We supply automation to builders and users of injection moulding presses. We need a pneumatic sprue picker that takes the sprue from the open mould and drops it beside the press.

1. Carry a sprue and runner of 1 kg; the sprue is 3 to 7 mm thick where it's held. Signal that it's held before the press may close.
2. Grip up to 650 mm below the top of the fixed platen and 120 to 320 mm ahead of its face. Set the distance ahead by hand, without tools. Draw the sprue at least 200 mm off.
3. Lift the gripping end above the platen's top, then release 0.85 to 1.4 m from the press's centre line. One build must suit either side. Turn the sprue a quarter turn on the way.
4. Enter, take the sprue and be clear within 4 s.
5. For mould changes, one person turns the unit aside by at least 80 degrees. It must return to its place without fresh alignment.
6. If air or power fails, or someone presses stop, a raised arm stays up and nothing is driven.
7. Mount on the platen's top by four M12 holes: rows 25 and 76 mm behind its face, 222 mm apart across the press.
8. Headroom above the platen is 2.2 m. Mass at most 75 kg, for a small hoist.
9. Supply: air at 0.6 MPa through a quick coupling; 24 V DC, at most 2 A, through a 24-pole plug. The control cabinet is separate.
10. Duty: a million cycles a year in a warm, dusty moulding shop, inside the press's guard.
11. Volume: 300 a year. A middle-priced product: cost matters, but stoppages cost our customers more.
12. The maker is a general machinery firm with machining, sheet metal, welding and assembly, and suppliers for castings, mouldings, forgings, extrusions, heat treatment, coatings and catalogue parts.

## Design

**What the strokes do to the structure**

The parts that rise weigh about 14 kg with the sprue (estimate). Fixed throttles hold them to 1 m/s, but the structure is sized for 1.5 m/s, at which they hold 16 J. A 32 mm cylinder pushes 482 N and pulls 415 N at 0.6 MPa. Stopping downward over 25 mm takes (16 J + 620 N × 25 mm) / 25 mm = 1.26 kN; stopping upward takes 0.92 kN. At that speed the absorbers see these forces. The cylinder's push closes on the carriage, so frame and column feel only braking and weight: 0.64 + 0.14 = 0.78 kN down, then 0.64 - 0.14 = 0.50 kN up. These blows, not the 1 kg payload, size the structure.

**Getting from mould to roadside**

| Choice | Taken | Alternative at the brief's limits | Why it loses |
|---|---|---|---|
| Sideways move | Quarter-turn swing about the opening direction | Straight beam: 22 kg at 1.4 m = 300 N·m standing load | The swing carries about 89 N·m with the arm fully out (estimate) |
| Vertical stroke | One long arm, 810 mm stroke | Two-stage telescope, 0.4 m lower | The long arm already fits the headroom; a second rail adds cost |
| Swing drive | Cylinder and crank | Rotary actuator on the axis | The sliding reach shaft runs through the axis |
| Swivel lock | Screw and wedge | Friction alone: the toe passes on 34 kN × 15.5 / 43 = 12.3 kN of the screw's pull, which holds 12.3 kN × 2 × 0.15 × 32 mm = 118 N·m | Even at 1 m/s, sideways strokes ask 0.64 kN / 1.5² × 745 mm = 212 N·m |

The jaw pads reach 748 mm below the platen's top. Raised, the jaw tips stand 41 mm above it. Swung out, the arm's stroke carries the pads from 0.74 to 1.55 m from the axis; between its ends the valve stops it by time.

**A column that leans away from the mould**

The head is long behind its swivel, and the bolt rows are fixed. With an upright column the nearest sprue would be 209 mm ahead of the platen. Leaning it back 9 degrees moves the head 103 mm and brings that to 106 mm.

At full reach and strip the arm is 642 mm ahead of the foot's centre: 0.78 kN × 642 mm = 0.50 kN·m. The 88.9 mm square tube with 3 mm wall has a section modulus near 27 cm³, so it sees 19 MPa one way and 12 MPa the other. A sideways stroke at 1.5 m/s stops with 0.64 kN, 790 mm above the foot: 19 MPa each way. It also twists the tube with 0.64 kN × 642 mm = 0.41 kN·m, or 9 MPa of shear. The welds go through the wall and their toes are dressed.

**Swivel and swing**

The base plate turns on a 50 mm pilot. A toe clamp pushes a 15 degree wedge into a notched disc, which holds the head against a hardened pin, so it returns to one place.

The swing spindle runs in two 6813 bearings 267.5 mm apart. The far blow loads the front one with 0.78 × 926.5 / 267.5 = 2.7 kN, against about 12 kN static capacity. A 76.2 mm cylinder pulls 2,565 N on a crank whose effective lever is at least 38.7 mm: 99 N·m, against 89 N·m with the arm out. It normally swings with the arm raised, which asks less than half of that. The crank carries its own stop lug, so the cylinder's push on the stops bypasses the spindle. I estimate 45 J per stop; each absorber takes 59 J.

**Reach, strip and rise**

A 50.75 mm chromed tube slides 250 mm by hand in two lined bushes and is held by a lever clamp. At full reach and strip it sees 0.78 kN × 631 mm / 7.2 cm³ = 68 MPa at the front bush. Its keyway lies on the neutral axis for this load.

The 27 mm strip cylinder sits inside that tube and gives 314 or 343 N. The carriage travels 240 mm on four ball bushings. One guide shaft has 0.8 mm of float in its seats and is tightened last, so the pair can't bind.

The arm is a slotted 38 × 76 mm section. Its size 20 rail moves with it through two ball blocks. Adjustable throttles for 520 L/min would let it reach 1.5 m/s, which takes 804 mm² × 1.5 m/s × 7 = 507 L/min of free air. So its valve has fixed ones for 290: the descent drives out 691 mm² × 1 m/s × 7 = 290 L/min, and the rise, with 804 mm² to empty, runs at 691 / 804 = 0.86 m/s. Even at 1.5 m/s one 68 J absorber would end the descent (32 J), two of 28 J the rise (23 J).

**Holding a sprue and knowing it**

A 28 mm piston gives 369 N and closes two levers through slanted slots. Geometry gives 149 N per pad; after friction I expect about 80 N. With friction of 0.3 the pads hold 48 N. A sideways stroke asks at most 36 N as it starts, with the cylinder's full 482 N on 14 kg, and 22 N as it stops from 1 m/s; from 1.5 m/s it would ask 46 N. A steel ring faces the sensor only with a sprue between the jaws; open jaws, empty jaws and a broken lead give no signal.

**Materials and processes for 300 a year**

This is too few for die-casting tools, so most pieces come from bar, plate, tube and sheet.

| Pieces | Material | Process and what it asks |
|---|---|---|
| Foot, column, cap, post | Mild steel | Sawn, laser cut or turned, then welded; post dowels drilled after welding |
| Spindle, reach shaft | C45 tube | Turned and ground; shaft chromed |
| Toe clamp, crank, key, catch, jaw levers | C45 | Milled, the catch sawn; crank lug and lever slots hardened |
| Swivel disc; strike plate, pads, chain bracket | S355; S235 | Laser cut; bracket bent, pads faced and grooved |
| Base plate, bearing blocks, carriage, bushing blocks | 6061 | Milled; each bushing block bored in one pass |
| Frame plates, side bars | 6061 | Sawn from flat bar, then milled and drilled |
| Covers, tray, retainers | 5052 | Laser cut; covers and tray bent |
| Arm, cylinder box | 6063 | Extruded; screw cores in the section |
| Shaft clamp, gripper fork | 7075 | Milled |
| Gripper barrel, piston | 303 stainless, brass | Turned |
| Bumpers; valve board | NBR; FR4 | Cut from sheet; etched |

Cylinders, wrist table, valves, rail, bushings, bearings, absorbers, sensors, chain and hose are bought.

**Air and leads across four motions**

Lines leave the valve box in a 56 mm corrugated hose, 1,005 mm long for every reach and either side. From the carriage, those for wrist and gripper follow a 39-link chain into the arm's hollow core. Check valves on the swing and arm cylinders trap their air, and one on the wrist plate traps the gripper's. A spring-out pin also catches the raised arm. Stop cuts the valve supply and vents the manifold.

**Assembly and service**

Weld the pedestal; add base plate, disc and clamp. Build the spindle with its bearings aside, then fit it and the boxed swing cylinder. Slide in the shaft and rear frame, key and clamp it, then fit covers and valves. Add carriage, arm, front plate, main cylinder, wrist, check valve and gripper, then hose and chain. A hatch reaches the swing cylinder's ports and switches. Changing sides means moving the shaft key to its second seat, with cover and bridge off.

**Check against the brief**

| Need | Verdict |
|---|---|
| 1 kg; 3 to 7 mm sprue; held signal | To be tested; sensing is laid out for 1 to 8 mm |
| 650 mm down; 120 to 320 mm ahead; 200 mm draw | Met: 748; 106 to 356; 240 mm |
| Reach set without tools | Met: hand lever |
| Jaws above platen | Met: 41 mm |
| Release 0.85 to 1.4 m out | To be tested: the stroke covers 0.74 to 1.55 m, but stops between its ends are timed |
| Either side; quarter turn | Met: two key seats 90 degrees apart; the wrist turns 90 degrees |
| 4 s | To be tested; about 3.6 s expected at 1 m/s down and 0.86 m/s up |
| Turn aside 80 degrees | Met: 90 degrees |
| Return to its place | To be tested: wedge and pin set it, but both bed in under load |
| Arm stays up, nothing driven | Met by layout: check valves shut in swing and arm, and the pin catches a raised arm within 3 mm; test each failure |
| Bolt holes | Met: 13.5 mm holes, rows 25 and 76 mm behind the face, 222 mm apart |
| 2.2 m headroom | Met: about 1.98 m |
| 75 kg | To be weighed; estimates run from 58 to 67 kg |
| Air; 24 V, 2 A | Met: 0.6 MPa; about 1.4 A with every coil on |
| A million cycles a year; warm, dusty shop | To be tested, in warmth and dust; spindle bearings and ball bushings are sealed, seals for the rail's blocks have yet to be specified |
| 300 a year; middle price | Processes suit the volume; not costed, which must be done before release |

Weak spots, all still open:

- The column's foot weld sees a range of about 38 / 1.5² = 17 MPa from sideways strokes at 1 m/s. No fatigue test backs it yet. If it cracks, the head can fall off the platen, so three welded pedestals must first pass ten million cycles at 38 MPa, with the twist that goes with it: ten years' strokes at more than twice the range, as welds scatter and the moving mass is estimated.
- Fixed throttles hold the arm to 1 m/s, as sideways at 1.5 m/s the sprue would need 46 N of the jaws' 48 N, and at full reach the wedge would press on the disc with about 280 MPa. That leaves no faster setting in reserve for the 4 s; a miss there would have to be made up on the empty strip stroke, whose throttle is adjustable. The throttles can't slow a cylinder that has lost its air: after a hand release or a long standstill the arm must lie at an end, where the control presses it before the first stroke. The stop pin bears on the disc along a line only, and will dent it slightly. If the head then returns out of place, the disc must be made of hardened C45.
- With the arm fully out sideways, the swing cylinder has only about 10 N·m to spare, so the arm may lift off its stop when it brakes there. At the brief's 1.4 m it has 137 N × 0.15 m = 21 N·m more. The control must stop the arm there, or the crank must be longer.
- The wrist bearing takes 50 N·m, or about 130 N across the jaws. The strip cylinder can exceed that on a jammed sprue. It needs a regulator set below 0.6 MPa × 130 / 343 = 0.23 MPa, or the wrist a stronger table; neither is in the model yet. The buyer must say what pull a sprue takes.
- Without a check valve the jaws would go slack on stop, and the sprue could drop inside the guard. A double pilot-operated one with hand release, on the wrist plate, shuts in both sides of the gripper's piston, so that closed jaws stay shut and closing ones stop once their air balances. How long the trapped air holds a sprue, and whether the lowest grip pressure still opens the valve, has to be tested.
- A runner that hangs more than 41 mm below the jaws still dips below the platen's top. We must ask the buyer how far runners hang; longer ones need a longer stroke, and the headroom has about 0.2 m left.

**Before release**

The foot weld's fatigue test, the wrist's overload and the other open points hold up the release of the model that follows.

design.py (build123d, millimetres) builds the pieces and their assembly, and ends with product, the parts list, where each made piece names the folder of its shop programs. Its other words: bodies: what moves as one, the first standing still; joins: how the copies of a body hold; joints: a tree, each at 0 in the pose drawn; stops: copies that meet at the end of a range; loops: pins that close a linkage; cables: drawn only; order: each copy with the way it comes from, and how far; show: about six seconds of the product at work; stands: false if it is held, hung or bolted down; mounted: what a wall, door or bench holds; yearly: how many are made in a year; spec: the ratings, loads, sizes and flows of such a product; drives: what moves each axis; tools: tool points with their payload. Part 1 of 5:

FILE: design.py
"""Automated Assemblies AX-40 pneumatic sprue picker, lying on its side with the arm run out.

+x is "up" in service, y is the mould's opening direction and the swing axis, z runs across the press.
"""
from collections import namedtuple
from functools import cache
from math import atan2, cos, degrees, hypot, radians, sin, tan

from build123d import *


INCH = 25.4
X, Y, Z = Vector(1, 0, 0), Vector(0, 1, 0), Vector(0, 0, 1)
BOTH = (1, -1)
LEAD = 0.5  # lead-in of bores, seats and shaft ends
PRESS, HUG = 0.02, 0.975  # how far a dowel's or a bearing's seat is under size, and a rubber ring's bore to its shaft
DIAMOND_LAND, DIAMOND_PLAY, DIAMOND_HEADS = 1, 0.05, {12: 5, 20: 9}  # a diamond pin's head, and its length by the pin's

# ---------------------------------------------------------------- axes
AXIS_HEIGHT = 160.7
SWIVEL_Y, SWIVEL_SET, SWIVEL_RANGE = 105, 15.5, 90
SWING_SET, SWING_RANGE = 3.5, 90
REACH_RANGE = 250
STRIP_IN, STRIP_OUT = 160, 80
ARM_Y, ARM_Z, ARM_STROKE = -310, -10, 810
LOCK_STROKE, WRIST_RANGE = 12, 90

# ---------------------------------------------------------------- pedestal
FOOT_X, FOOT_T, FOOT_W, FOOT_L = -806, 5 / 8 * INCH, 6 * INCH, 275
FOOT_ROWS, FOOT_EDGE, FOOT_PITCH = 222, 25, 51
COLUMN, COLUMN_WALL, COLUMN_R, COLUMN_LEAN = 3.5 * INCH, 3, 8, 9
CAP_T, NECK_D, NECK_L = 9.53, 2.75 * INCH, 52
SPIGOT_D, SPIGOT_L, PILOT_D, POST_HOLLOW = 55, 8, 50, 44
DISC_D, DISC_T, DISC_PCD, DISC_NOTCH_R, DISC_DOWEL_R, DISC_DOWEL_D = 76, 0.5 * INCH, 24, 27.5, 18, 8
STOP_PIN_D, STOP_PIN_R, STOP_PIN_ANGLE = 10, 33, 45
TOE_Y, TOE_L, TOE_W, TOE_H, TOE_HEEL, TOE_LAP = 26, 50, 1.5 * INCH, 20, 5, 9
TOE_SLIDE, TOE_SPARE, TOE_PLAY = 5, 1, 0.1  # the toe clamp slides in a channel, and is drawn back while the head is swivelled
WEDGE_W, WEDGE_L, WEDGE_FLANK, WEDGE_ROOT_R, WEDGE_CLEAR, WEDGE_RELIEF = 12, 8, 15, 3.5, 0.5, 1
LOCK_SCREW_Y, LOCK_WASHER_D, LOCK_WASHER_T = 44, 40, 6

# ---------------------------------------------------------------- head
HOUSING, HOUSING_L, COVER_T = 4.5 * INCH, 323, 1.9
HALF = HOUSING / 2
INNER = HALF - COVER_T
BASE_T, BASE_W, BASE_L, BASE_STEP_Y = 0.75 * INCH, 120, 326, 160
BASE_X = -HALF - BASE_T
FLOOR_T, FLOOR_W, FLOOR_WELL_W, FLOOR_NECK_W, FLOOR_NECK_Y = 13.5, 109, 82, 56, (170, 226)  # stiffens the base between the bearings
BLOCK_T, BLOCK_R, BLOCK_FRONT_Y, COVER_BOLT_Y = 32, 5, 24, 160
REAR_BLOCK_Y, REAR_BLOCK_T, BRIDGE_T, BRIDGE_SPAN, BRIDGE_SCREW_Z = 281.5, 5 / 8 * INCH, 5 / 8 * INCH, 84, 48.5
BEARING_D, BEARING_OD, BEARING_W, BLOCK_SHOULDER_D = 65, 85, 10, 80  # 6813-2RS
CIRCLIP_D, CIRCLIP_T, CIRCLIP_GROOVE = 62, 2.5, 2.65  # DIN 471
BLOCK_SCREW_IN, BLOCK_SCREW_Z, BLOCK_DOWEL_Z, SIDE_SCREW_X = 10, 44, 28, 36
END_T, END_SCREW_Z = 0.5 * INCH, 25
SPINDLE_OD, SPINDLE_ID, SPINDLE_Y, SPINDLE_L = 2.75 * INCH, 2.125 * INCH, -9, 361
SLIP_D, BUSH_OD, BUSH_L, SLIT_W, SLIT_L = BEARING_D - 0.05, 35 / 16 * INCH, 1.5 * INCH, 5, 50
SPINDLE_COLLAR, SPINDLE_RAMP, CRANK_BORE, CRANK_PRESS = 4, 6, 66, 0.06
KEY_Y, KEY_W, KEY_L, KEY_SEAT, KEY_FLANGE_W, KEY_FLANGE_L, KEY_FLANGE_T, KEY_SCREW_PITCH = 150, 10, 28, 31.5, 16, 50, 7.5, 38
CRANK_R, CRANK_HOME, CRANK_HUB_R, CRANK_TIP_R, CRANK_Y, CRANK_ARM_T, CRANK_BLEND = 58, 54, 41, 12, (199, 250), 18, 10
CRANK_KEY_W, CRANK_KEY_H, CRANK_KEY_L, CRANK_KEY_SUNK = 8, 5, 40, 3  # DIN 6885-3
LUG_Y, LUG_R, LUG_W, LUG_LEAD = (180, 210), 46, 16, 6.2
SWING_SHOCK_Y, SWING_SHOCK_Z, SWING_SHOCK_D, SWING_SHOCK_L = 188, 44, 20, 73
CRANK_SLOT_Y, CRANK_SLOT_Z, CRANK_WAY_Y = (229, 273), 10, (229, 283)
CLAMP_Y, CLAMP_T, CLAMP_R, CLAMP_L, CLAMP_ANGLE = 328, 22, 50, 145, -50
PRONG_Z, CLAMP_SLIT, PRONG_ROOT, LEVER_R, LEVER_TURN, SLEEVE_D, SLEEVE_L = 20, 7, 54, 90, 15, 20, 12
CLAMP_TRAVEL = 2.7  # the prongs close so far and meet the sleeve: the shaft then holds 2 kN, and no hand can overstrain them
BOX_Y, BOX_W, BOX_L, BOX_WALL, BOX_END_T = 260, 4 * INCH, 460, 2.5, 0.5 * INCH
BOX_PORT_IN, BOX_BOSS_R, BOX_ROOF, BOX_GUTTER, BOX_NOTCH_W, BOX_NOTCH_L, BOX_RIB_W = 7.5, 7, 8, 24, 28, 34, 14
HATCH_X, HATCH_L, HATCH_W, HATCH_T, HATCH_PITCH, HATCH_EDGE = -392, 226, 50, 1.52, 236, 8
BOX_X = BASE_X - BOX_L
ANCHOR_Z, ANCHOR_PITCH = -14, 58
ANCHOR_W, ANCHOR_L, ANCHOR_T, ANCHOR_RISE, ANCHOR_EAR, TANG_T = 36, 74, 12, 25, 12, 16
SWING_OD, SWING_BORE, SWING_STROKE, SWING_ROD_D, SWING_BODY = 80, 3 * INCH, 85, 0.75 * INCH, (16, 176)
ROD_END_L, ROD_END_R, ROD_BALL_D, PIN_D = 50, 15, 22.2, 12
FILTER_X, FILTER_PITCH, FILTER_SCREW_X, DUMP_LEAD_X = -150, 76, -30, -75

# ---------------------------------------------------------------- valve box
VALVE_X0, VALVE_X1, VALVE_TOP = -521, 45, 166
TRAY_T, TRAY_R, LID_T, TRAY_WING_X, TRAY_LIP = 2.66, 3, 1.52, -80, 28
TRAY_Z = HALF + TRAY_T
TRAY_TAB_X, TRAY_TAB_W, TRAY_TAB_H, TRAY_TAB_HOLE = (-470, -110), 30, 32, 22
LID_SCREW_X, LID_SCREW_PITCH = 27, 48
WINDOW_X, WINDOW_TOP, TUBE_SLOT = (-424, -231), 154, (-152, 86, 40, 20)
VALVES, VALVE_PITCH, VALVE_W, VALVE_H, VALVE_FRONT, VALVE_REAR = 7, 25, 22, 42, -72, 32
MANIFOLD_Y, MANIFOLD_L, MANIFOLD_W, MANIFOLD_H, GALLERY_Z = 264, 204, 1.5 * INCH, 1.875 * INCH, 26
RISER_D, VALVE_RING_D, VALVE_RING_CORD, VALVE_RING_SEAT = 6, 7, 1.5, 1.15
MANIFOLD_X = sum(WINDOW_X) / 2
CUFF_Z, CUFF_L, CUFF_FLANGE, CUFF_SCREW, HOSE_D, HOSE_WAY_D = 116, 72, 84, 33, 56, 46
REGULATOR_Y, REGULATOR_Z, GLAND_Z = 184, 108, 120
BOARD_X, BOARD_Y, BOARD_L, BOARD_W, BOARD_T, BOARD_EDGE, STANDOFF_L = -146, 270, 130, 60, 1.6, 5, 10
SOCKET_ROW, VALVE_SOCKET_X, SENSOR_SOCKET_X, SOCKET_PITCH, CONTROL_SOCKET_X = 22, -40, -20, 13, -53
DROP_HOLE, DROP_HOLE_D = (-216, 234), 20  # the way down to the swing cylinder

# ---------------------------------------------------------------- shaft and strip frame
SHAFT_D, SHAFT_ID, SHAFT_END_Y = 2 * INCH - 0.05, 1.625 * INCH, 620
KEYWAY_W, KEYWAY_DEPTH = KEY_W + 0.1, 3
HUB_D, HUB_L, HUB_FILLET, HUB_SCREW_R, HUB_SCREW_ANGLES = 63, 17, 3, 26.2, (35, 90, 145)
PAD_D, PAD_T = 76, 18
FRAME_W, FRAME_H, FRAME_L, REAR_T, FRAME_T, FRAME_SCREW_X = 3.5 * INCH, 292, 418, 1.125 * INCH, 0.5 * INCH, 30
REAR_Y = SPINDLE_Y - PAD_T - REAR_T
FRONT_Y = REAR_Y - FRAME_L
GUIDE_D, GUIDE_Z, GUIDE_SEAT = 0.75 * INCH, 97, 3
GUIDE_FLOAT = 0.8  # the lower shaft finds its place from the carriage, and is screwed tight last
SENSOR_ROD_D, SENSOR_ROD_FIT, SENSOR_ROD_AT, SENSOR_ROD_SEAT = 3 / 8 * INCH, 9.6, (33, -114), 6
HOLDER_W, HOLDER_T, HOLDER_BACK, TARGET_AT, TARGET_D, SENSOR_GAP = 5 / 8 * INCH, 0.5 * INCH, 6, (17, -52), 6, 0.8
FLANGE_W, FLANGE_H, FLANGE_T, FLANGE_SCREW_Z = 3 * INCH, 90, 0.5 * INCH, 38
STRIP_OD, STRIP_BORE, STRIP_STROKE, STRIP_BODY_L, STRIP_NOSE_L, STRIP_SUNK = 28.4, 17 / 16 * INCH, 10 * INCH, 324, 16, 6
STRIP_PORT_Y, STRIP_ELBOW_H, STRIP_WAY_D, TUBE_WAY_R, PORT_SLOT_X, PORT_SLOT_W = 12, 8, 32, 18, (-31, 20.5), 12
BUMPER_D, BUMPER_T, BUMPER_GIVE, COLLAR_D, COLLAR_T, LONG_COLLAR_T = 40, 10, 4, 1.5 * INCH, 0.5 * INCH, 1.5 * INCH

# ---------------------------------------------------------------- carriage
ARM_W, ARM_H = 3 * INCH, 1.5 * INCH
CARRIAGE_W, CARRIAGE_H, CARRIAGE_FRONT, CARRIAGE_BACK, WINDOW_PLAY = 92, 144, -38, 58, 3
CARRIAGE_POCKET_D, CARRIAGE_POCKET_DEPTH = 48, 52  # lightens it, under the upper bushing block
SLIDER_W, SLIDER_L, SLIDER_Y, SLIDER_SCREW_X, SLIDER_SCREW_Y, SLIDER_SET_PITCH = 56, 110, -5, 20.5, (-20, 40), 55
RETAINER_T, RETAINER_BORE, RETAINER_SCREW = 1.52, 22, (12, -20)
LINER_OD, LINER_L = 1.25 * INCH, 1.625 * INCH
GUIDE_PLATE_X, GUIDE_PLATE_H, GUIDE_PLATE_WEB, GUIDE_CHANNEL, GUIDE_SCREW_PITCH, GUIDE_SCREW_Z = (-108, 66), 90, 8, 48, 38, 35
GUIDE_SET_PITCH, GUIDE_SET_Y = 24, -58
RAIL_W, RAIL_H, RAIL_L, RAIL_PITCH, RAIL_SCREWS, RAIL_X = 20, 17.5, 1300, 60, 22, -445  # size 20 profile rail
RUNNER_X, RUNNER_L, RUNNER_W, RUNNER_H, RUNNER_HOLES = (-74, 28), 77.5, 44, 30, (36, 32)
STRIKE_T, STRIKE_Y, STRIKE_Z, STRIKE_SCREW_Z = 4.76, (-36, 38), (28, 72), 38
SWITCH_BLOCK_W, SWITCH_BLOCK_L, SWITCH_PITCH = 0.75 * INCH, 25, 12
LOCK_L, LOCK_W, LOCK_Z, LOCK_PIN_IN, LOCK_PIN_D, LOCK_SCREW, LOCK_DROP = 44, 60, (26, 72), 32, 10, (22, 48), 3
MAIN_Z, MAIN_OD, MAIN_BORE, MAIN_ROD_D, MAIN_L, MAIN_CAP_L = -54, 34, 32, 12, 936, 26
MOUNT_T, MOUNT_L, MOUNT_W, MOUNT_PITCH, MOUNT_CHANNEL, MAIN_NOSE_L, MAIN_NUT_T = 0.75 * INCH, 70, 1.5 * INCH, 56, 40, 26, 10
MAIN_NOSE_HOLE, FLOAT_D, FLOAT_L, FLOAT_SOCKET, FLOAT_WAY_D = 61 / 64 * INCH, 24, 39, 9, 27
MAIN_TIES, MAIN_TUBE_D = (420, 620, 810), 8
BRACKET_T, BRACKET_R, BRACKET_L, BRACKET_Z, BRACKET_RIM, SHELF_Z, SHELF_L, SHELF_W = 3.04, 3.5, 216, (-30, 14), 9, 28, 78, 68
ELBOW_X, ELBOW_OD, ELBOW_ID, ELBOW_R, ELBOW_LEG, ELBOW_ANGLE, ELBOW_THREAD = 90, 52, 34, 31, 24, 45, 40
CHAIN_Y, CHAIN_Z, CHAIN_X, CHAIN_PITCH, CHAIN_W, CHAIN_T, CHAIN_PIN = -232, -6, 138, 30.5, 42, 22, 6
CHAIN_STRAIGHT, CHAIN_ROLLING, CHAIN_RADIUS, CHAIN_KNEE = 16, 23, (80, 50), 46

# ---------------------------------------------------------------- arm
ARM_X0, ARM_X1, CHAIN_HEAD_T, CHAIN_HEAD_L, CHAIN_HEAD_TURN = -1105, 215, 6, 26, 27
SLOT_W, SLOT_LIP, SLOT_ROOM, SLOT_NECK, SLOT_DEPTH, SLOT_FLOOR = 8.2, 2.2, 22, 5.2, 11.8, 9.2
ARM_WAY_X, ARM_WAY_D, ARM_CORNER_IN, NUT_BAR_W, NUT_T, SLOT_NUT_T = 50, 11, 4.1, 0.5 * INCH, 0.25 * INCH, 8
STOP_X, STOP_T, STOP_H, STOP_BEVEL, BUFFER_Z, BUFFER_D, BUFFER_L = 114, 0.75 * INCH, 59, 13, 46, 25, 180
STOP_FOOT_L, STOP_FOOT_T, STOP_FOOT_SCREW_X = 40, 0.5 * INCH, -30
CATCH_T, CATCH_H, CATCH_L, CATCH_NOSE, CATCH_RAMP, CATCH_SCREW_X = 7 / 8 * INCH, 0.5 * INCH, 60, 2.5, 30, 9
PUSH_D, PUSH_L, PUSH_SPIGOT_D = 0.75 * INCH, 225, 15
CROSS_T, CROSS_H, CROSS_L, CROSS_GAP, RISE_SHOCK_PITCH, RISE_SHOCK_L = 5 / 8 * INCH, 1.5 * INCH, 70, 0.25, 42, 100
WRIST_PLATE_T, WRIST_PLATE_Z, WRIST_SOCKET = 5 / 8 * INCH, (-60, 78), (20, 70)
ANGLE_LEG, ANGLE_T, ANGLE_SCREW_X = 1.5 * INCH, 3 / 16 * INCH, 24
ROTARY_DOWEL, TABLE_DOWEL_ANGLE, GRIP_DOWEL_PITCH = (24, 30), 45, 20
GRIP_HOLD_Z, GRIP_HOLD_L, GRIP_HOLD_T, GRIP_HOLD_W, GRIP_HOLD_PITCH, GRIP_HOLD_PORT = 40, 34, 14, 28, 22, 5
ROTARY_H, ROTARY_W, ROTARY_L, ROTARY_HOLES, TABLE_D, TABLE_T, TABLE_PCD = 51, 65, 124, (48, 100), 65, 14, 48
ROTARY_X = ARM_X0 - WRIST_PLATE_T

# ---------------------------------------------------------------- gripper
GRIP_OFFSET, GRIP_FLANGE_D, GRIP_FLANGE_T, TABLE_PILOT_D = -30, 88, 13, 20
GRIP_SQUARE, GRIP_CORNER, GRIP_FOOT_L, GRIP_FOOT_PITCH, GRIP_PILOT, TIE_AT = 44, 6, 29, 18, 3, 16
BARREL_D, BARREL_L = 36, 91
BARREL_BORE, BARREL_FLOOR, PISTON_T, PISTON_ROD_D, TONGUE_T, TONGUE_L = 28, 16, 14, 10, 6, 26
RING_D, RING_CORD, RING_GROOVE, RING_ROOT = 23.5, 2.5, 3.15, 23.6  # 12 % squeeze
COVER_CORD, COVER_SEAT_D, COVER_SEAT_L, ROD_SEAL_D, ROD_SEAL_L, SEAL_LIP, FORK_SPIGOT, FORK_AIR_R = 1.5, 30.3, 2, 16, 4.5, 0.3, 6, 10.7
FORK_T, FORK_L, FORK_W, FORK_H, PIVOT_OUT, PIVOT_D, CAM_D, CAM_R = 12, 98, 34, 18, 88, 6, 5, 56
GRIP_STROKE, CAM_SPARE = 9, (0.75, 2)  # the slots run on past both ends of the stroke, so the air always sets the grip
LEVER_T, LEVER_FRONT, LEVER_BACK, LEVER_UNDER, LEVER_SCREWS = 7.94, 34, 63, 10.5, (-26, 24)
LEVER_HUB_D, LEVER_HUB_FILLET, LEVER_HUB_PLAY = 14, 0.03 * INCH, 0.1  # the hubs meet between the levers and take the strip's pull, so the pivot can't bind
JAW_GAP, BLADE_T, BLADE_BACK, BLADE_TIP, BLADE_ROOT_W, BLADE_TIP_W, BLADE_STEP = 14, 0.25 * INCH, 64, 171, 56, 40, (-34, -50)
PAD_L, PAD_HOLES = 42, (20, 22)
JAW_PAD_T, PAD_GROOVE, PAD_GROOVES = 3.42, 0.8, (-17, -4, 0, 4, 17)
EYE_X, EYE_W, EYE_T, EYE_H, EYE_PITCH, EYE_SLOT, SENSOR_L = -46, 26, 3 / 8 * INCH, 5 / 8 * INCH, 18, (-125, -60, 9), 78
FLAG_X, FLAG_L, FLAG_OUT, FLAG_WASHER_T, FLAG_RING_D, FLAG_RING_T = -119.5, 50, 37.5, 1.6, 8, 5
PAD_X = -BLADE_TIP + PAD_L / 2
JAW_CLOSE = degrees(atan2(JAW_GAP - JAW_PAD_T, BLADE_TIP))


# ---------------------------------------------------------------- features
def polar(r, angle):
    return r * cos(radians(angle)), r * sin(radians(angle))


def across(y):
    """The x, z plane at y."""
    return Plane.XZ.offset(-y)


def block(xs, ys, zs, mode=Mode.ADD):
    with Locations((sum(xs) / 2, sum(ys) / 2, sum(zs) / 2)):
        Box(abs(xs[1] - xs[0]), abs(ys[1] - ys[0]), abs(zs[1] - zs[0]), mode=mode)


def span(width, middle=0):
    return middle - width / 2, middle + width / 2


def rod(d, at, along, length, mode=Mode.ADD):
    add(Solid.make_cylinder(d / 2, length, Plane(at, z_dir=along)), mode=mode)


def hexagon(flats, at, along, length, mode=Mode.ADD):
    with BuildSketch(Plane(at, z_dir=along)) as sketch:
        RegularPolygon(flats / 2, 6, major_radius=False)
    extrude(sketch.sketch, length, mode=mode)


def slot(at, along, into, length, width, depth, mode=Mode.SUBTRACT):
    with BuildSketch(Plane(at, x_dir=along, z_dir=into)) as sketch:
        SlotOverall(length, width)
    extrude(sketch.sketch, depth, mode=mode)


def outline(plane, corners):
    """A polygon of corners (u, v) or (u, v, radius)."""
    with BuildSketch(plane) as sketch:
        Polygon(*[c[:2] for c in corners], align=None)
        for u, v, radius in [c for c in corners if len(c) > 2]:
            fillet(sketch.vertices().sort_by_distance((u, v, 0))[0], radius)
    return sketch.sketch


def spin(profile, along=X, at=(0, 0, 0), mode=Mode.ADD):
    """Revolves a profile of (position along the axis, diameter)."""
    plane = Plane(at, x_dir=along, z_dir=Plane(at, z_dir=along).x_dir)
    revolve(outline(plane, [(s, d / 2) for s, d in profile]), Axis(at, along), mode=mode)


def ring(bore, outside, start, end, lead=0.0):
    """The profile of a plain ring, with leads on its outer edges."""
    rim = [(start, outside - 2 * lead), (start + lead, outside), (end - lead, outside), (end, outside - 2 * lead)] if lead else [(start, outside), (end, outside)]
    return [(start, bore), *rim, (end, bore)]


def angle_wall(plane, corner, legs, thickness, radius, along, length):
    """A bent sheet's right angle: its outer corner in the plane, and how far both legs run (signed)."""
    (u, v), (a, b) = corner, legs
    du, dv = thickness * a / abs(a), thickness * b / abs(b)
    extrude(outline(plane, [(u, v, radius + thickness), (u + a, v), (u + a, v + dv), (u + du, v + dv, radius), (u + du, v + b), (u, v + b)]), length, dir=along)


# A hole: where it starts and which way it runs, its drilled size, thread, counterbore (seat), lead-in, and whether it is reamed or bored.
Bore = namedtuple("Bore", "at along d depth through tap pitch tap_depth seat seat_depth lead fit", defaults=(0, 0, 0, 0, 0, 0, False))
PITCH = {3: 0.5, 4: 0.7, 5: 0.8, 6: 1, 8: 1.25, 10: 1.5, 12: 1.75, 16: 2}
TAP_DRILL = {3: 2.5, 4: 3.3, 5: 4.2, 6: 5, 8: 6.8, 10: 8.5, 12: 10.2, 16: 14}
CLEARANCE = {3: 3.4, 4: 4.5, 5: 5.5, 6: 6.6, 8: 9, 10: 11, 16: 17.5}
COUNTERBORE = {3: 6.5, 4: 8, 5: 9.5, 6: 11, 8: 14.5}
G_QUARTER, G_EIGHTH = dict(m=13.157, pitch=1.337), dict(m=9.728, pitch=0.907)  # G1/4, G1/8
STRIP_NOSE, STRIP_ROD, MAIN_NOSE = dict(m=15.875, pitch=1.411), dict(m=7.938, pitch=1.058), dict(m=24, pitch=2)  # 5/8-18, 5/16-24, M24x2
NPT_EIGHTH = dict(m=10.287, pitch=0.941)  # 1/8 NPT


def plain(d, depth, along, points, through=True):
    return [Bore(Vector(p), along, d, depth, through) for p in points]


def clear(m, depth, along, points, seat=0):
    return [Bore(Vector(p), along, CLEARANCE[m], depth, True, seat=COUNTERBORE[m] if seat else 0, seat_depth=seat) for p in points]


def tapped(m, depth, along, points, through=False, pitch=None):
    drill = round(m - pitch, 1) if pitch else TAP_DRILL[m]
    pitch = pitch or PITCH[m]
    return [Bore(Vector(p), along, drill, depth + (0 if through else 3 * pitch), through, m, pitch, depth) for p in points]


def reamed(d, depth, along, points, through=True, lead=LEAD):
    return [Bore(Vector(p), along, d, depth, through, lead=lead, fit=True) for p in points]


def drill(holes):
    tools = []
    for h in holes:
        mouth = Plane(h.at, z_dir=h.along)
        tools += [Solid.make_cylinder(d / 2, deep, mouth) for d, deep in ((h.d, h.depth), (h.tap, h.tap_depth), (h.seat, h.seat_depth)) if d]
        if h.fit and not h.through and h.d < 12:
            tools.append(Solid.make_cylinder(round(h.d - 0.2, 1) / 2, h.depth + 1, mouth))  # the drill runs on under the reamer
        if h.lead:
            tools.append(Solid.make_cone(h.d / 2 + h.lead, h.d / 2, h.lead, mouth))
    add(tools, mode=Mode.SUBTRACT)


def at_x(x, points):
    return [(x, u, v) for u, v in points]


def at_y(y, points):
    return [(u, y, v) for u, v in points]


def at_z(z, points):
    return [(u, v, z) for u, v in points]


def grid(us, vs):
    return [(u, v) for u in us for v in vs]


def diagonal(u, v):
    return [(u, v), (-u, -v)]


# ================================================================ pedestal
CAP_X = BASE_X - NECK_L - CAP_T
COLUMN_RISE = CAP_X - FOOT_X - FOOT_T
COLUMN_L = COLUMN_RISE / cos(radians(COLUMN_LEAN))
FOOT_Y = SWIVEL_Y - COLUMN_RISE * tan(radians(COLUMN_LEAN))
FOOT_HOLES = plain(13.5, FOOT_T, -X, at_x(FOOT_T, grid((FOOT_EDGE - FOOT_W / 2, FOOT_EDGE + FOOT_PITCH - FOOT_W / 2), span(FOOT_ROWS)) + [(0, 0)]))


def make_foot():
    with BuildPart() as foot:
        block((0, FOOT_T), span(FOOT_W), span(FOOT_L))
        drill(FOOT_HOLES)
    return foot.part


def make_column():
    with BuildPart() as column:
        with BuildSketch(Plane.YZ):
            RectangleRounded(COLUMN, COLUMN, COLUMN_R)
            RectangleRounded(COLUMN - 2 * COLUMN_WALL, COLUMN - 2 * COLUMN_WALL, COLUMN_R - COLUMN_WALL, mode=Mode.SUBTRACT)
        extrude(amount=COLUMN_L / 2 + COLUMN, both=True)
        for end in BOTH:
            split(bisect_by=Plane(X * (end * COLUMN_L / 2), z_dir=Vector(*polar(end, -COLUMN_LEAN))), keep=Keep.BOTTOM)
    return column.part


def make_column_cap():
    with BuildPart() as cap:
        with BuildSketch(Plane.YZ):
            RectangleRounded(COLUMN / cos(radians(COLUMN_LEAN)), COLUMN, COLUMN_R)
            Circle(SPIGOT_D / 2 + 0.15, mode=Mode.SUBTRACT)
        extrude(amount=CAP_T)
    return cap.part


POST_TOP = NECK_L + BASE_T + 0.04
POST_PILOT = [(POST_TOP, PILOT_D - 0.05 - 2 * LEAD), (POST_TOP - LEAD, PILOT_D - 0.05), (NECK_L, PILOT_D - 0.05), (NECK_L, NECK_D - 2 * LEAD), (NECK_L - LEAD, NECK_D)]
POST_SPIGOT = [(-SPIGOT_L, SPIGOT_D - 2 * LEAD), (LEAD - SPIGOT_L, SPIGOT_D), (0, SPIGOT_D), (0, NECK_D)]
DISC_PATTERN = [polar(DISC_PCD / 2, 45 + 90 * k) for k in range(4)]  # the heads stay ahead of the shaft key in both of its seats
DISC_DOWEL_SPOTS = diagonal(DISC_DOWEL_R, 0)  # both carry torque, so both are round: one jig drills the post and the disc
POST_DOWELS = reamed(DISC_DOWEL_D - PRESS, 11, -X, at_x(POST_TOP, DISC_DOWEL_SPOTS), through=False)
POST_HOLES = tapped(8, 15, -X, at_x(POST_TOP, DISC_PATTERN)) + POST_DOWELS


def make_swivel_post():
    with BuildPart() as post:
        spin([(POST_TOP, 0), *POST_PILOT, *POST_SPIGOT[::-1], (-SPIGOT_L, POST_HOLLOW), (POST_HOLLOW - SPIGOT_L, POST_HOLLOW), (POST_HOLLOW - SPIGOT_L, 0)])
        drill(POST_HOLES)
    return post.part


DISC_SCREWS = clear(8, DISC_T, -X, at_x(DISC_T, DISC_PATTERN))
DISC_HOLES = DISC_SCREWS + reamed(DISC_DOWEL_D, DISC_T, X, at_x(0, DISC_DOWEL_SPOTS))
WEDGE_TIP_R = DISC_D / 2 + WEDGE_CLEAR - TOE_SLIDE


def wedge_flank(back):
    """Half the width of the toe clamp's wedge, so far back from its tip."""
    return WEDGE_W / 2 + back * tan(radians(WEDGE_FLANK))


def make_swivel_disc():
    """In the working position the toe clamp's wedge enters the small notch, bears on one flank, and so holds the head against the stop pin."""
    flank = [(-r, wedge_flank(r - WEDGE_TIP_R)) for r in (WEDGE_TIP_R - TOE_SPARE - WEDGE_CLEAR, DISC_D / 2)]
    with BuildPart() as disc:
        with BuildSketch(Plane.YZ):
            Circle(DISC_D / 2)
            with Locations(Rot(0, 0, STOP_PIN_ANGLE) * Pos(-STOP_PIN_D / 2, -STOP_PIN_D / 2)):  # the quarter turn that the stop pin runs in
                Rectangle(DISC_D, DISC_D, align=Align.MIN, mode=Mode.SUBTRACT)
            Circle(DISC_NOTCH_R)
        extrude(amount=DISC_T)
        extrude(outline(Plane.YZ, [(y, -z) for y, z in flank] + [(y, z + WEDGE_RELIEF) for y, z in flank[::-1]]), DISC_T, dir=X, mode=Mode.SUBTRACT)
        drill(DISC_HOLES)
    return disc.part


TOE_HOLES = tapped(16, TOE_H, -X, [(TOE_H, LOCK_SCREW_Y - TOE_Y, 0)], through=True)


def make_toe_clamp():
    tip = TOE_L - TOE_LAP - WEDGE_CLEAR
    edge = [(TOE_L, TOE_W / 2), (tip - WEDGE_L, TOE_W / 2), (tip - WEDGE_L, wedge_flank(WEDGE_L), WEDGE_ROOT_R), (tip, wedge_flank(0))]
    with BuildPart() as toe:
        block((0, TOE_H), (0, TOE_L), span(TOE_W))
        block((0, 1), (TOE_HEEL, TOE_L), span(TOE_W), Mode.SUBTRACT)
        extrude(outline(Plane.YZ, edge + [(y, -z, *r) for y, z, *r in edge[::-1]]), DISC_T + 0.04, dir=X, mode=Mode.SUBTRACT)  # leaves the wedge under the toe
        drill(TOE_HOLES)
    return toe.part


# ================================================================ head
BLOCK_ROWS = (BLOCK_FRONT_Y - BLOCK_SCREW_IN, REAR_BLOCK_Y + REAR_BLOCK_T / 2)
END_Y = HOUSING_L - END_T / 2
BOX_PORTS = grid(span(BOX_W - 2 * BOX_PORT_IN), span(HOUSING - 2 * BOX_PORT_IN))
BASE_BLOCK_SCREWS = clear(8, BASE_T, X, at_x(-BASE_T, grid(BLOCK_ROWS, span(2 * BLOCK_SCREW_Z))), seat=8.5)
BASE_END_SCREWS = clear(6, BASE_T, X, at_x(-BASE_T, grid([END_Y], span(2 * END_SCREW_Z))), seat=6.5)
BASE_BOX_SCREWS = clear(6, BASE_T, -X, at_x(0, [(BOX_Y + y, z) for y, z in BOX_PORTS]), seat=6.5)
BASE_DOWELS = reamed(6 - PRESS, BASE_T, -X, at_x(0, grid(BLOCK_ROWS, span(2 * BLOCK_DOWEL_Z))))
BASE_STOP_PIN = reamed(STOP_PIN_D - PRESS, BASE_T, -X, [Y * SWIVEL_Y + Vector(0, *polar(STOP_PIN_R, STOP_PIN_ANGLE))])
BASE_BRIDGE_SCREWS = clear(6, BASE_T + FLOOR_T, X, at_x(-BASE_T, grid([COVER_BOLT_Y], span(2 * BRIDGE_SCREW_Z))), seat=6.5)
SWING_SHOCK_SPOTS = grid([SWING_SHOCK_Y], span(2 * SWING_SHOCK_Z))
BASE_HOLES = (BASE_BLOCK_SCREWS + BASE_END_SCREWS + BASE_BRIDGE_SCREWS + BASE_BOX_SCREWS + BASE_DOWELS + BASE_STOP_PIN + reamed(PILOT_D, BASE_T, X, [(-BASE_T, SWIVEL_Y, 0)])
              + tapped(SWING_SHOCK_D, BASE_T, -X, at_x(0, SWING_SHOCK_SPOTS), through=True, pitch=1.5))
LOCK_SLOT_Y, LOCK_SLOT_W = (LOCK_SCREW_Y, LOCK_SCREW_Y + TOE_SLIDE + TOE_SPARE), CLEARANCE[16]  # under the clamp washer


def make_base_plate():
    (y0, y1), edge = CRANK_SLOT_Y, BASE_W / 2
    (neck0, neck1), front, rear, side, neck = FLOOR_NECK_Y, BLOCK_FRONT_Y + 2, REAR_BLOCK_Y - 1.5, FLOOR_W / 2, FLOOR_NECK_W / 2
    with BuildPart() as plate:
        extrude(outline(Plane.YZ, [(0, -edge, 1), (BASE_L, -edge, 1), (BASE_L, HALF, 1), (y1, HALF), (y1, CRANK_SLOT_Z, 9), (y0, CRANK_SLOT_Z, 9), (y0, HALF), (BASE_STEP_Y - 1, HALF, 10),
                                   (BASE_STEP_Y - 9, edge), (0, edge, 1)]), BASE_T, dir=-X)
        extrude(outline(Plane.YZ, [(front, -side), (neck0, -side), (neck0, -neck, 9), (neck1, -neck, 9), (neck1, -side), (rear, -side), (rear, CRANK_SLOT_Z), (y0, CRANK_SLOT_Z, 9),
                                   (y0, neck), (neck0, neck, 9), (neck0, side), (front, side)]), FLOOR_T, dir=X)
        rod(FLOOR_WELL_W, (0, SWIVEL_Y, 0), X, FLOOR_T, Mode.SUBTRACT)  # room for the swivel's disc
        block((0, FLOOR_T), (front, SWIVEL_Y), span(TOE_W + TOE_PLAY), Mode.SUBTRACT)  # the toe clamp's channel
        slot((0, sum(LOCK_SLOT_Y) / 2, 0), Y, -X, LOCK_SLOT_Y[1] - LOCK_SLOT_Y[0] + LOCK_SLOT_W, LOCK_SLOT_W, BASE_T)
        drill(BASE_HOLES)
    return plate.part


BULKHEAD = [(-HALF, 0.1 - INNER), (INNER, 0.1 - INNER, BLOCK_R), (INNER, INNER - 0.1, BLOCK_R), (-HALF, INNER - 0.1)]


def block_holes(foot_y):
    """A bearing's seat, and the screws and dowels of its block's foot."""
    return (reamed(BEARING_OD - PRESS, BEARING_W, Y, [(0, 0, 0)], through=False) + tapped(8, 17, X, [(-HALF, foot_y, s * BLOCK_SCREW_Z) for s in BOTH])
            + reamed(6, 10, X, [(-HALF, foot_y, s * BLOCK_DOWEL_Z) for s in BOTH], through=False))


BLOCK_HOLES = block_holes(BLOCK_SCREW_IN) + tapped(5, 10, -Z, [(SIDE_SCREW_X, BLOCK_T / 2, INNER - 0.1)])


def make_bearing_block():
    with BuildPart() as bearing_block:
        extrude(outline(Plane.XZ, BULKHEAD), BLOCK_T, dir=Y)
        rod(BLOCK_SHOULDER_D, (0, 0, 0), Y, BLOCK_T, Mode.SUBTRACT)
        drill(BLOCK_HOLES)
    return bearing_block.part


REAR_BLOCK_HOLES = block_holes(REAR_BLOCK_T / 2)


def make_rear_block():
    x, z = polar(CRANK_R, CRANK_HOME + SWING_SET)
    with BuildPart() as rear_block:
        extrude(outline(Plane.XZ, BULKHEAD), REAR_BLOCK_T, dir=Y)
        rod(BLOCK_SHOULDER_D, (0, 0, 0), Y, REAR_BLOCK_T, Mode.SUBTRACT)
        slot((x, 0, HALF), Z, Y, 2 * (HALF - z + 10), 20, REAR_BLOCK_T)  # the crank's screw and its driver pass
        drill(REAR_BLOCK_HOLES)
    return rear_block.part


BRIDGE_HOLES = (tapped(6, 16, X, [(FLOOR_T - HALF, 0, s * BRIDGE_SCREW_Z) for s in BOTH]) + tapped(8, INNER - BRIDGE_SPAN / 2, -X, [(INNER, 0, 0)], through=True)
                + tapped(5, 10, Z, [(SIDE_SCREW_X, 0, 0.1 - INNER)]))


def make_cover_bridge():
    with BuildPart() as bridge:
        extrude(outline(across(-BRIDGE_T / 2), [(max(x, FLOOR_T - HALF), *rest) for x, *rest in BULKHEAD]), BRIDGE_T, dir=Y)
        slot((-HALF, -BRIDGE_T / 2, 0), X, Y, HOUSING + BRIDGE_SPAN, BRIDGE_SPAN, BRIDGE_T)
        drill(BRIDGE_HOLES)
    return bridge.part


END_HOLES = tapped(6, 15, X, [(-HALF, 0, s * END_SCREW_Z) for s in BOTH]) + tapped(5, 10, Z, [(SIDE_SCREW_X, 0, 0.1 - INNER)])


def make_end_plate():
    with BuildPart() as plate:
        extrude(outline(across(-END_T / 2), BULKHEAD), END_T, dir=Y)
        rod(BEARING_D + 2, (0, -END_T / 2, 0), Y, END_T, Mode.SUBTRACT)
        drill(END_HOLES)
    return plate.part


COVER_BOLT = clear(8, COVER_T, -X, [(HALF, COVER_BOLT_Y, 0)])
COVER_SCREWS = clear(5, COVER_T, Z, [(SIDE_SCREW_X, y, -HALF) for y in (BLOCK_FRONT_Y - BLOCK_T / 2, COVER_BOLT_Y, END_Y)])


def make_housing_cover():
    with BuildPart() as cover:
        for side in BOTH:
            angle_wall(Plane.XZ, (HALF, side * HALF), (0.3 - HOUSING, -side * HALF), COVER_T, COVER_T, Y, HOUSING_L)
        block((-HALF, VALVE_X1 + 3), CRANK_WAY_Y, (INNER, HALF), Mode.SUBTRACT)  # the crank passes
        block((-HALF, 9 - HALF), span(32, SWING_SHOCK_Y), span(HOUSING), Mode.SUBTRACT)  # for the shock absorbers' nuts
        drill(COVER_BOLT + COVER_SCREWS)
    return cover.part


SPINDLE_END = SPINDLE_Y + SPINDLE_L
JOURNAL_D = BEARING_D + PRESS / 2  # k5
SPINDLE_FRONT = [(SPINDLE_Y, JOURNAL_D - 2 * LEAD), (SPINDLE_Y + LEAD, JOURNAL_D), (BLOCK_FRONT_Y, JOURNAL_D), (BLOCK_FRONT_Y, SPINDLE_OD)]
SPINDLE_NECK = [(BLOCK_FRONT_Y + SPINDLE_COLLAR, SPINDLE_OD), (BLOCK_FRONT_Y + SPINDLE_COLLAR + SPINDLE_RAMP, SLIP_D),
                (CRANK_Y[0] - SPINDLE_COLLAR - SPINDLE_RAMP, SLIP_D), (CRANK_Y[0] - SPINDLE_COLLAR, SPINDLE_OD)]
CRANK_SEAT_D, JOURNAL_END = CRANK_BORE + CRANK_PRESS, REAR_BLOCK_Y + BEARING_W + 5
SPINDLE_REAR = [(SPINDLE_END, SLIP_D - 2 * LEAD), (SPINDLE_END - LEAD, SLIP_D), (JOURNAL_END + 1, SLIP_D), (JOURNAL_END, JOURNAL_D), (CRANK_Y[1], JOURNAL_D),
                (CRANK_Y[1] - 2, CRANK_SEAT_D), (CRANK_Y[0], CRANK_SEAT_D), (CRANK_Y[0], SPINDLE_OD)]
CIRCLIP_Y = (BLOCK_FRONT_Y - BEARING_W - CIRCLIP_GROOVE / 2, REAR_BLOCK_Y - CIRCLIP_GROOVE / 2, REAR_BLOCK_Y + BEARING_W + CIRCLIP_GROOVE / 2)
CRANK_KEY_AT = Vector(0, sum(CRANK_Y) / 2, CRANK_BORE / 2 - CRANK_KEY_SUNK)
BUSH_SEATS = [[(y, BUSH_OD + 2 * LEAD), (y + way * LEAD, BUSH_OD), (y + way * BUSH_L, BUSH_OD), (y + way * BUSH_L, SPINDLE_ID)] for y, way in ((SPINDLE_Y, 1), (SPINDLE_END, -1))]
KEY_SIDES, KEY_PLAY, KEY_FLAT_W = (-Z, -X), 0.04, KEY_FLANGE_W + 4  # the key's seat chooses the side of the press that the arm swings to
SLIT_SIDES = (*KEY_SIDES, Z, X)
SPINDLE_HOLES = [h for side in KEY_SIDES for h in tapped(4, 4.7, -side, [side * KEY_SEAT + Y * y for y in span(KEY_SCREW_PITCH, KEY_Y)], through=True)]


def make_spindle():
    with BuildPart() as spindle:
        spin(SPINDLE_FRONT + SPINDLE_NECK + SPINDLE_REAR[::-1] + BUSH_SEATS[1] + BUSH_SEATS[0][::-1], Y)
        for y in CIRCLIP_Y:
            spin(ring(CIRCLIP_D, SPINDLE_OD, *span(CIRCLIP_GROOVE, y)), Y, mode=Mode.SUBTRACT)
        slot(CRANK_KEY_AT, Y, Z, CRANK_KEY_L + KEY_PLAY, CRANK_KEY_W, CRANK_KEY_H)
        for side in SLIT_SIDES:  # four fingers, which the clamp closes on the rear bush
            slot(Y * SPINDLE_END, Y, side, 2 * SLIT_L, SLIT_W, SPINDLE_OD)
        for side in KEY_SIDES:
            slot(Y * KEY_Y + side * KEY_SEAT, Y, side, KEY_FLANGE_L + 4, KEY_FLAT_W, 2)
            slot(Y * KEY_Y, Y, side, KEY_L + KEY_PLAY, KEY_W + KEY_PLAY, SPINDLE_OD)
        drill(SPINDLE_HOLES)
    return spindle.part


KEY_REACH = KEY_SEAT - SHAFT_D / 2 + KEYWAY_DEPTH - 0.3
KEY_SCREWS = clear(4, KEY_FLANGE_T, Z, at_z(-KEY_FLANGE_T, grid([0], span(KEY_SCREW_PITCH))), seat=4.5)


def make_shaft_key():
    with BuildPart() as key:
        slot((0, 0, 0), Y, -Z, KEY_FLANGE_L, KEY_FLANGE_W, KEY_FLANGE_T, Mode.ADD)
        slot((0, 0, 0), Y, Z, KEY_L, KEY_W, KEY_REACH, Mode.ADD)
        drill(KEY_SCREWS)
    return key.part


CRANK_PIN = polar(CRANK_R, CRANK_HOME)
CRANK_ARM_Y, CRANK_BOSS_Y = CRANK_Y[1] - CRANK_ARM_T, BOX_Y - TANG_T / 2
CRANK_KEYWAY = CRANK_KEY_AT.Z + CRANK_KEY_H + 0.2
CRANK_HOLES = (reamed(CRANK_BORE, CRANK_Y[1] - CRANK_Y[0], -Y, [(0, CRANK_Y[1], 0)])
               + tapped(PIN_D, CRANK_BOSS_Y - CRANK_ARM_Y, -Y, at_y(CRANK_BOSS_Y, [CRANK_PIN]), through=True))
LUG_ANGLES = (LUG_LEAD - 90, 90 - LUG_LEAD - SWING_RANGE)
SWING_SHOCK_X = LUG_R * sin(radians(LUG_LEAD)) - LUG_W / 2


def stop_lug():
    """The arc whose round noses land on the two shock absorbers."""
    with BuildLine() as middle:
        CenterArc((0, 0), LUG_R, LUG_ANGLES[0], LUG_ANGLES[1] - LUG_ANGLES[0])
    with BuildSketch() as lug:
        SlotArc(middle.edge(), LUG_W)
    return lug.sketch


def make_crank():
    """Arm and stop lug are one piece, so the cylinder's push on the stops never passes through the spindle."""
    def roots(shape):
        return [v for v in shape.vertices() if abs(hypot(v.X, v.Y) - CRANK_HUB_R) < 0.01 and abs(v.Y) > 0.01]

    lug = stop_lug()
    with BuildPart() as crank:
        rod(2 * CRANK_HUB_R, (0, CRANK_Y[0], 0), Y, CRANK_Y[1] - CRANK_Y[0])
        with BuildSketch(across(CRANK_ARM_Y)) as arm:
            Circle(CRANK_HUB_R)
            SlotCenterPoint(polar(CRANK_R / 2, CRANK_HOME), CRANK_PIN, 2 * CRANK_TIP_R)
            fillet(roots(arm), CRANK_BLEND)
        extrude(amount=CRANK_ARM_T, dir=Y)
        rod(18, *at_y(CRANK_Y[1], [CRANK_PIN]), Y, CRANK_BOSS_Y - CRANK_Y[1])
        with BuildSketch(across(CRANK_Y[0])) as root:
            Circle(CRANK_HUB_R)
            add(lug)
            fillet(roots(root), CRANK_BLEND)
        extrude(amount=LUG_Y[1] - CRANK_Y[0], dir=Y)
        with BuildSketch(across(LUG_Y[0])):
            add(lug)
        extrude(amount=CRANK_Y[0] - LUG_Y[0], dir=Y)
        drill(CRANK_HOLES)
        add(Solid.make_cone(CRANK_BORE / 2 + LEAD, CRANK_BORE / 2, LEAD, Plane((0, CRANK_Y[0], 0), z_dir=Y)), mode=Mode.SUBTRACT)
        block(span(CRANK_KEY_W + KEY_PLAY), CRANK_Y, (0, CRANK_KEYWAY), Mode.SUBTRACT)
    return crank.part


PRONG_GAP = SLEEVE_L + CLAMP_TRAVEL
PRONG_W = PRONG_Z - PRONG_GAP / 2
CLAMP_HOLES = (reamed(SLIP_D, CLAMP_T, Y, [(0, 0, 0)]) + clear(10, PRONG_W, -Z, [(LEVER_R, CLAMP_T / 2, PRONG_Z)])
               + tapped(10, PRONG_W, Z, [(LEVER_R, CLAMP_T / 2, -PRONG_Z)], through=True))


def make_shaft_clamp():
    with BuildPart() as clamp:
        with BuildSketch(Plane.XZ) as shape:
            Circle(CLAMP_R)
            Rectangle(CLAMP_L, 2 * PRONG_Z, align=(Align.MIN, Align.CENTER))
            fillet([v for v in shape.vertices() if 0 < v.X < CLAMP_R], 10)
            fillet(shape.vertices().group_by(Axis.X)[-1], 3)
            Rectangle(CLAMP_L, CLAMP_SLIT, align=(Align.MIN, Align.CENTER), mode=Mode.SUBTRACT)
            with Locations((CLAMP_L, 0)):
                SlotOverall(2 * (CLAMP_L - PRONG_ROOT), PRONG_GAP, mode=Mode.SUBTRACT)
        extrude(amount=CLAMP_T, dir=Y)
        drill(CLAMP_HOLES)
    return clamp.part


MANIFOLD_FEET = [(s * (MANIFOLD_L / 2 - 7), 13) for s in BOTH]
MANIFOLD_SPOTS = [(MANIFOLD_X + x, MANIFOLD_Y + y) for x, y in MANIFOLD_FEET]
TRAY_SPOTS = [(-505, 228), (-505, 292), (-90, 228)]
HATCH_SPOTS = grid(span(HATCH_PITCH), span(FILTER_PITCH))
BOX_HOLES = ([h._replace(depth=h.tap_depth) for x, way in ((0, -X), (-BOX_L, X)) for h in tapped(6, 20, way, at_x(x, BOX_PORTS))]
             + tapped(5, BOX_ROOF, -Z, [(x - BASE_X, y - BOX_Y, HALF) for x, y in MANIFOLD_SPOTS + TRAY_SPOTS], through=True)
             + plain(DROP_HOLE_D, BOX_ROOF, -Z, [(DROP_HOLE[0] - BASE_X, DROP_HOLE[1] - BOX_Y, HALF)])
             + tapped(5, BOX_ROOF, -Y, at_y(BOX_W / 2, grid([FILTER_X + FILTER_SCREW_X - BASE_X, *span(HATCH_PITCH, HATCH_X - BASE_X)], span(FILTER_PITCH))), through=True))


def box_section():
    """Extruded section with a screw port in each corner, and a thick roof and two ribs for the screws of what it carries."""
    with BuildSketch(Plane.YZ) as section:
        RectangleRounded(BOX_W, HOUSING, 1.5)
        Rectangle(BOX_W - 2 * BOX_WALL, HOUSING - 2 * BOX_WALL, mode=Mode.SUBTRACT)
        with Locations(*[(s * (BOX_W + BOX_GUTTER - BOX_WALL) / 4, HALF - (BOX_ROOF + BOX_WALL) / 2) for s in BOTH]):
            Rectangle((BOX_W - BOX_GUTTER - BOX_WALL) / 2, BOX_ROOF - BOX_WALL)
        with Locations(*grid([(BOX_W - BOX_ROOF - 2) / 2], span(FILTER_PITCH))):
            Rectangle(BOX_ROOF - 2, BOX_RIB_W)
        with Locations(*BOX_PORTS):
            RectangleRounded(2 * BOX_BOSS_R, 2 * BOX_BOSS_R, 4)
            Circle(TAP_DRILL[6] / 2, mode=Mode.SUBTRACT)
    return section.sketch


def make_cylinder_box():
    with BuildPart() as box:
        extrude(box_section(), BOX_L, dir=-X)
        slot((0, 0, HALF), X, -Z, 2 * BOX_NOTCH_L, BOX_NOTCH_W, BOX_ROOF)  # the swing rod passes
        slot((HATCH_X - BASE_X, BOX_W / 2, 0), X, -Y, HATCH_L, HATCH_W, BOX_WALL)  # to reach the cylinder's ports, cushions and switches
        drill(BOX_HOLES)
    return box.part


HATCH_SCREWS = clear(5, HATCH_T, -Y, at_y(HATCH_T, HATCH_SPOTS))


def make_box_hatch():
    with BuildPart() as hatch:
        with BuildSketch(Plane.XZ):
            RectangleRounded(HATCH_PITCH + 2 * HATCH_EDGE, FILTER_PITCH + 2 * HATCH_EDGE, HATCH_EDGE)
        extrude(amount=HATCH_T, dir=Y)
        drill(HATCH_SCREWS)
    return hatch.part


BOX_END_SCREWS = clear(6, BOX_END_T, X, at_x(-BOX_END_T, BOX_PORTS), seat=6.5)
ANCHOR_SCREWS = clear(8, BOX_END_T, X, at_x(-BOX_END_T, grid([0], span(ANCHOR_PITCH, ANCHOR_Z))))


def make_box_end():
    with BuildPart() as end:
        block((-BOX_END_T, 0), span(BOX_W), span(HOUSING))
        drill(BOX_END_SCREWS + ANCHOR_SCREWS)
    return end.part


ANCHOR_HOLES = tapped(8, ANCHOR_T, X, at_x(0, grid([0], span(ANCHOR_PITCH))), through=True) + reamed(PIN_D - PRESS, ANCHOR_W, Y, [(ANCHOR_RISE, -ANCHOR_W / 2, 0)])

def make_anchor():
    top = ANCHOR_RISE + ANCHOR_EAR
    with BuildPart() as anchor:
        block((0, ANCHOR_T), span(ANCHOR_W), span(ANCHOR_L))
        block((ANCHOR_T, top), span(ANCHOR_W), span(2 * ANCHOR_EAR + 4))
        block((ANCHOR_T, top), span(TANG_T + 0.2), span(ANCHOR_L), Mode.SUBTRACT)
        drill(ANCHOR_HOLES)
    return anchor.part


# ================================================================ valve box
TRAY_W = BOX_W - 2 * LID_T - 0.4
TRAY_TOP = VALVE_TOP - LID_T
TRAY_BEND = TRAY_T + TRAY_R
LID_TOP_SPOTS = grid([LID_SCREW_X], span(LID_SCREW_PITCH, BOX_Y))
LID_REAR_SPOTS = grid(TRAY_TAB_X, [HALF + TRAY_TAB_HOLE])
BOARD_MOUNTS = grid(span(BOARD_L - 2 * BOARD_EDGE), span(BOARD_W - 2 * BOARD_EDGE))
BOARD_SPOTS = [(BOARD_X + x, BOARD_Y + y) for x, y in BOARD_MOUNTS]
CUFF_SPOTS = [(BOX_Y + s * CUFF_SCREW, CUFF_Z + s * CUFF_SCREW) for s in BOTH]
TRAY_REAR = BOX_Y + BOX_W / 2 - LID_T
TRAY_SCREWS = clear(5, TRAY_T, -Z, at_z(TRAY_Z, TRAY_SPOTS))
TRAY_NUTS = (plain(5.4, TRAY_T, Z, at_z(TRAY_TOP - TRAY_T, LID_TOP_SPOTS)) + plain(5.4, TRAY_T, Y, at_y(TRAY_REAR - TRAY_T, LID_REAR_SPOTS))
             + plain(5.4, TRAY_T, X, at_x(VALVE_X1 - TRAY_T, CUFF_SPOTS)))  # M4 clinch nuts
TRAY_STANDOFFS = plain(4.2, TRAY_T, Z, at_z(HALF, BOARD_SPOTS))  # M3 clinch standoffs


def make_valve_tray():
    front, rear = span(TRAY_W, BOX_Y)
    wing = (BASE_STEP_Y, BOX_Y - BOX_W / 2 - 2)
    with BuildPart() as tray:
        block((VALVE_X0 + TRAY_BEND, VALVE_X1 - TRAY_BEND), (front, rear), (HALF, TRAY_Z))
        block((TRAY_WING_X, VALVE_X1 - TRAY_BEND), (wing[0], front), (HALF, TRAY_Z))
        angle_wall(across(front), (VALVE_X0, HALF), (20, TRAY_TOP - HALF - 2), TRAY_T, TRAY_R, Y, TRAY_W)
        angle_wall(across(front), (VALVE_X1, HALF), (-20, 50), TRAY_T, TRAY_R, Y, TRAY_W)
        angle_wall(across(front + 3), (VALVE_X1, TRAY_TOP), (-TRAY_LIP, -20), TRAY_T, TRAY_R, Y, TRAY_W - 6)
        block((VALVE_X1 - TRAY_T, VALVE_X1), (front, rear), (HALF + 40, TRAY_TOP - TRAY_BEND - 2))
        angle_wall(across(wing[0]), (VALVE_X1, HALF), (-20, TRAY_TOP - HALF - 6), TRAY_T, TRAY_R, Y, wing[1] - wing[0])
        for x in TRAY_TAB_X:  # tabs for the lid's rear screws, with their reliefs
            block(span(TRAY_TAB_W + 6, x), (TRAY_REAR - TRAY_BEND - 2, rear), (HALF, TRAY_Z), Mode.SUBTRACT)
            angle_wall(Plane.YZ.offset(x - TRAY_TAB_W / 2), (TRAY_REAR, HALF), (-12, TRAY_TAB_H), TRAY_T, TRAY_R, X, TRAY_TAB_W)
        block((-HALF - 17, VALVE_X1), CRANK_WAY_Y, (HALF, HALF + 9), Mode.SUBTRACT)  # the crank passes
        slot((BASE_X, BOX_Y, HALF), X, Z, 34, 16, TRAY_T)  # and so does the swing rod
        drill(TRAY_SCREWS + TRAY_NUTS + TRAY_STANDOFFS + clear(5, TRAY_T, -Z, at_z(TRAY_Z, MANIFOLD_SPOTS)) + plain(DROP_HOLE_D, TRAY_T, -Z, at_z(TRAY_Z, [DROP_HOLE]))
              + plain(HOSE_WAY_D, TRAY_T, -X, [(VALVE_X1, BOX_Y, CUFF_Z)]) + plain(30.5, TRAY_T, -X, [(VALVE_X1, REGULATOR_Y, REGULATOR_Z)]) + plain(25.4, TRAY_T, X, [(VALVE_X0, BOX_Y, GLAND_Z)]))
    return tray.part


LID_SCREWS = clear(4, LID_T, -Z, at_z(VALVE_TOP, LID_TOP_SPOTS)) + clear(4, LID_T, -Y, at_y(BOX_Y + BOX_W / 2, LID_REAR_SPOTS))
INLET_X = MANIFOLD_X - MANIFOLD_L / 2 - 14


def make_valve_lid():
    front, rear = span(BOX_W, BOX_Y)
    with BuildPart() as lid:
        for y, way in ((front, 1), (rear, -1)):
            angle_wall(Plane.YZ.offset(VALVE_X0), (y, VALVE_TOP), (way * BOX_W / 2, TRAY_Z + 0.3 - VALVE_TOP), LID_T, LID_T, X, VALVE_X1 - VALVE_X0)
        block(WINDOW_X, (front, front + LID_T), (HALF, WINDOW_TOP), Mode.SUBTRACT)
        slot((TUBE_SLOT[0], front, TUBE_SLOT[1]), X, Y, *TUBE_SLOT[2:], LID_T)
        block(span(20, INLET_X), (rear - LID_T, rear), (HALF, TRAY_Z + GALLERY_Z + 10), Mode.SUBTRACT)  # the air comes in
        block(span(8, DUMP_LEAD_X), (rear - LID_T, rear), (HALF, TRAY_Z + 10), Mode.SUBTRACT)  # the dump valve's lead goes out
        drill(LID_SCREWS)
    return lid.part


STATIONS = [(k - (VALVES - 1) / 2) * VALVE_PITCH for k in range(VALVES)]
VALVE_FEET = [(s * 6, -s * 13) for s in BOTH]
MANIFOLD_SCREWS = clear(5, MANIFOLD_H, -Z, at_z(MANIFOLD_H, MANIFOLD_FEET), seat=8)
RISERS = [Bore(Vector(x, 0, MANIFOLD_H), -Z, RISER_D, MANIFOLD_H - GALLERY_Z, False, seat=VALVE_RING_D + 2 * VALVE_RING_CORD, seat_depth=VALVE_RING_SEAT) for x in STATIONS]
MANIFOLD_HOLES = ([h._replace(depth=MANIFOLD_L / 2, through=True) for s in BOTH for h in tapped(depth=13, along=X * -s, points=[(s * MANIFOLD_L / 2, 0, GALLERY_Z)], **G_QUARTER)]
                  + MANIFOLD_SCREWS + RISERS + tapped(3, 8, -Z, [(x + u, v, MANIFOLD_H) for x in STATIONS for u, v in VALVE_FEET]))


def make_manifold():
    with BuildPart() as manifold:
        block(span(MANIFOLD_L), span(MANIFOLD_W), (0, MANIFOLD_H))
        drill(MANIFOLD_HOLES)
    return manifold.part


BOARD_SCREWS = plain(3.2, BOARD_T, -Z, at_z(BOARD_T, BOARD_MOUNTS))
COILS = (2, 2, 2, 2, 2, 1, 1)  # of each valve
VALVE_SOCKETS = [(VALVE_SOCKET_X + k * SOCKET_PITCH, SOCKET_ROW) for k in range(VALVES + 1)]  # the last is the dump valve's
SENSOR_SOCKETS = [(SENSOR_SOCKET_X + k * SOCKET_PITCH, -SOCKET_ROW) for k in range(5)]
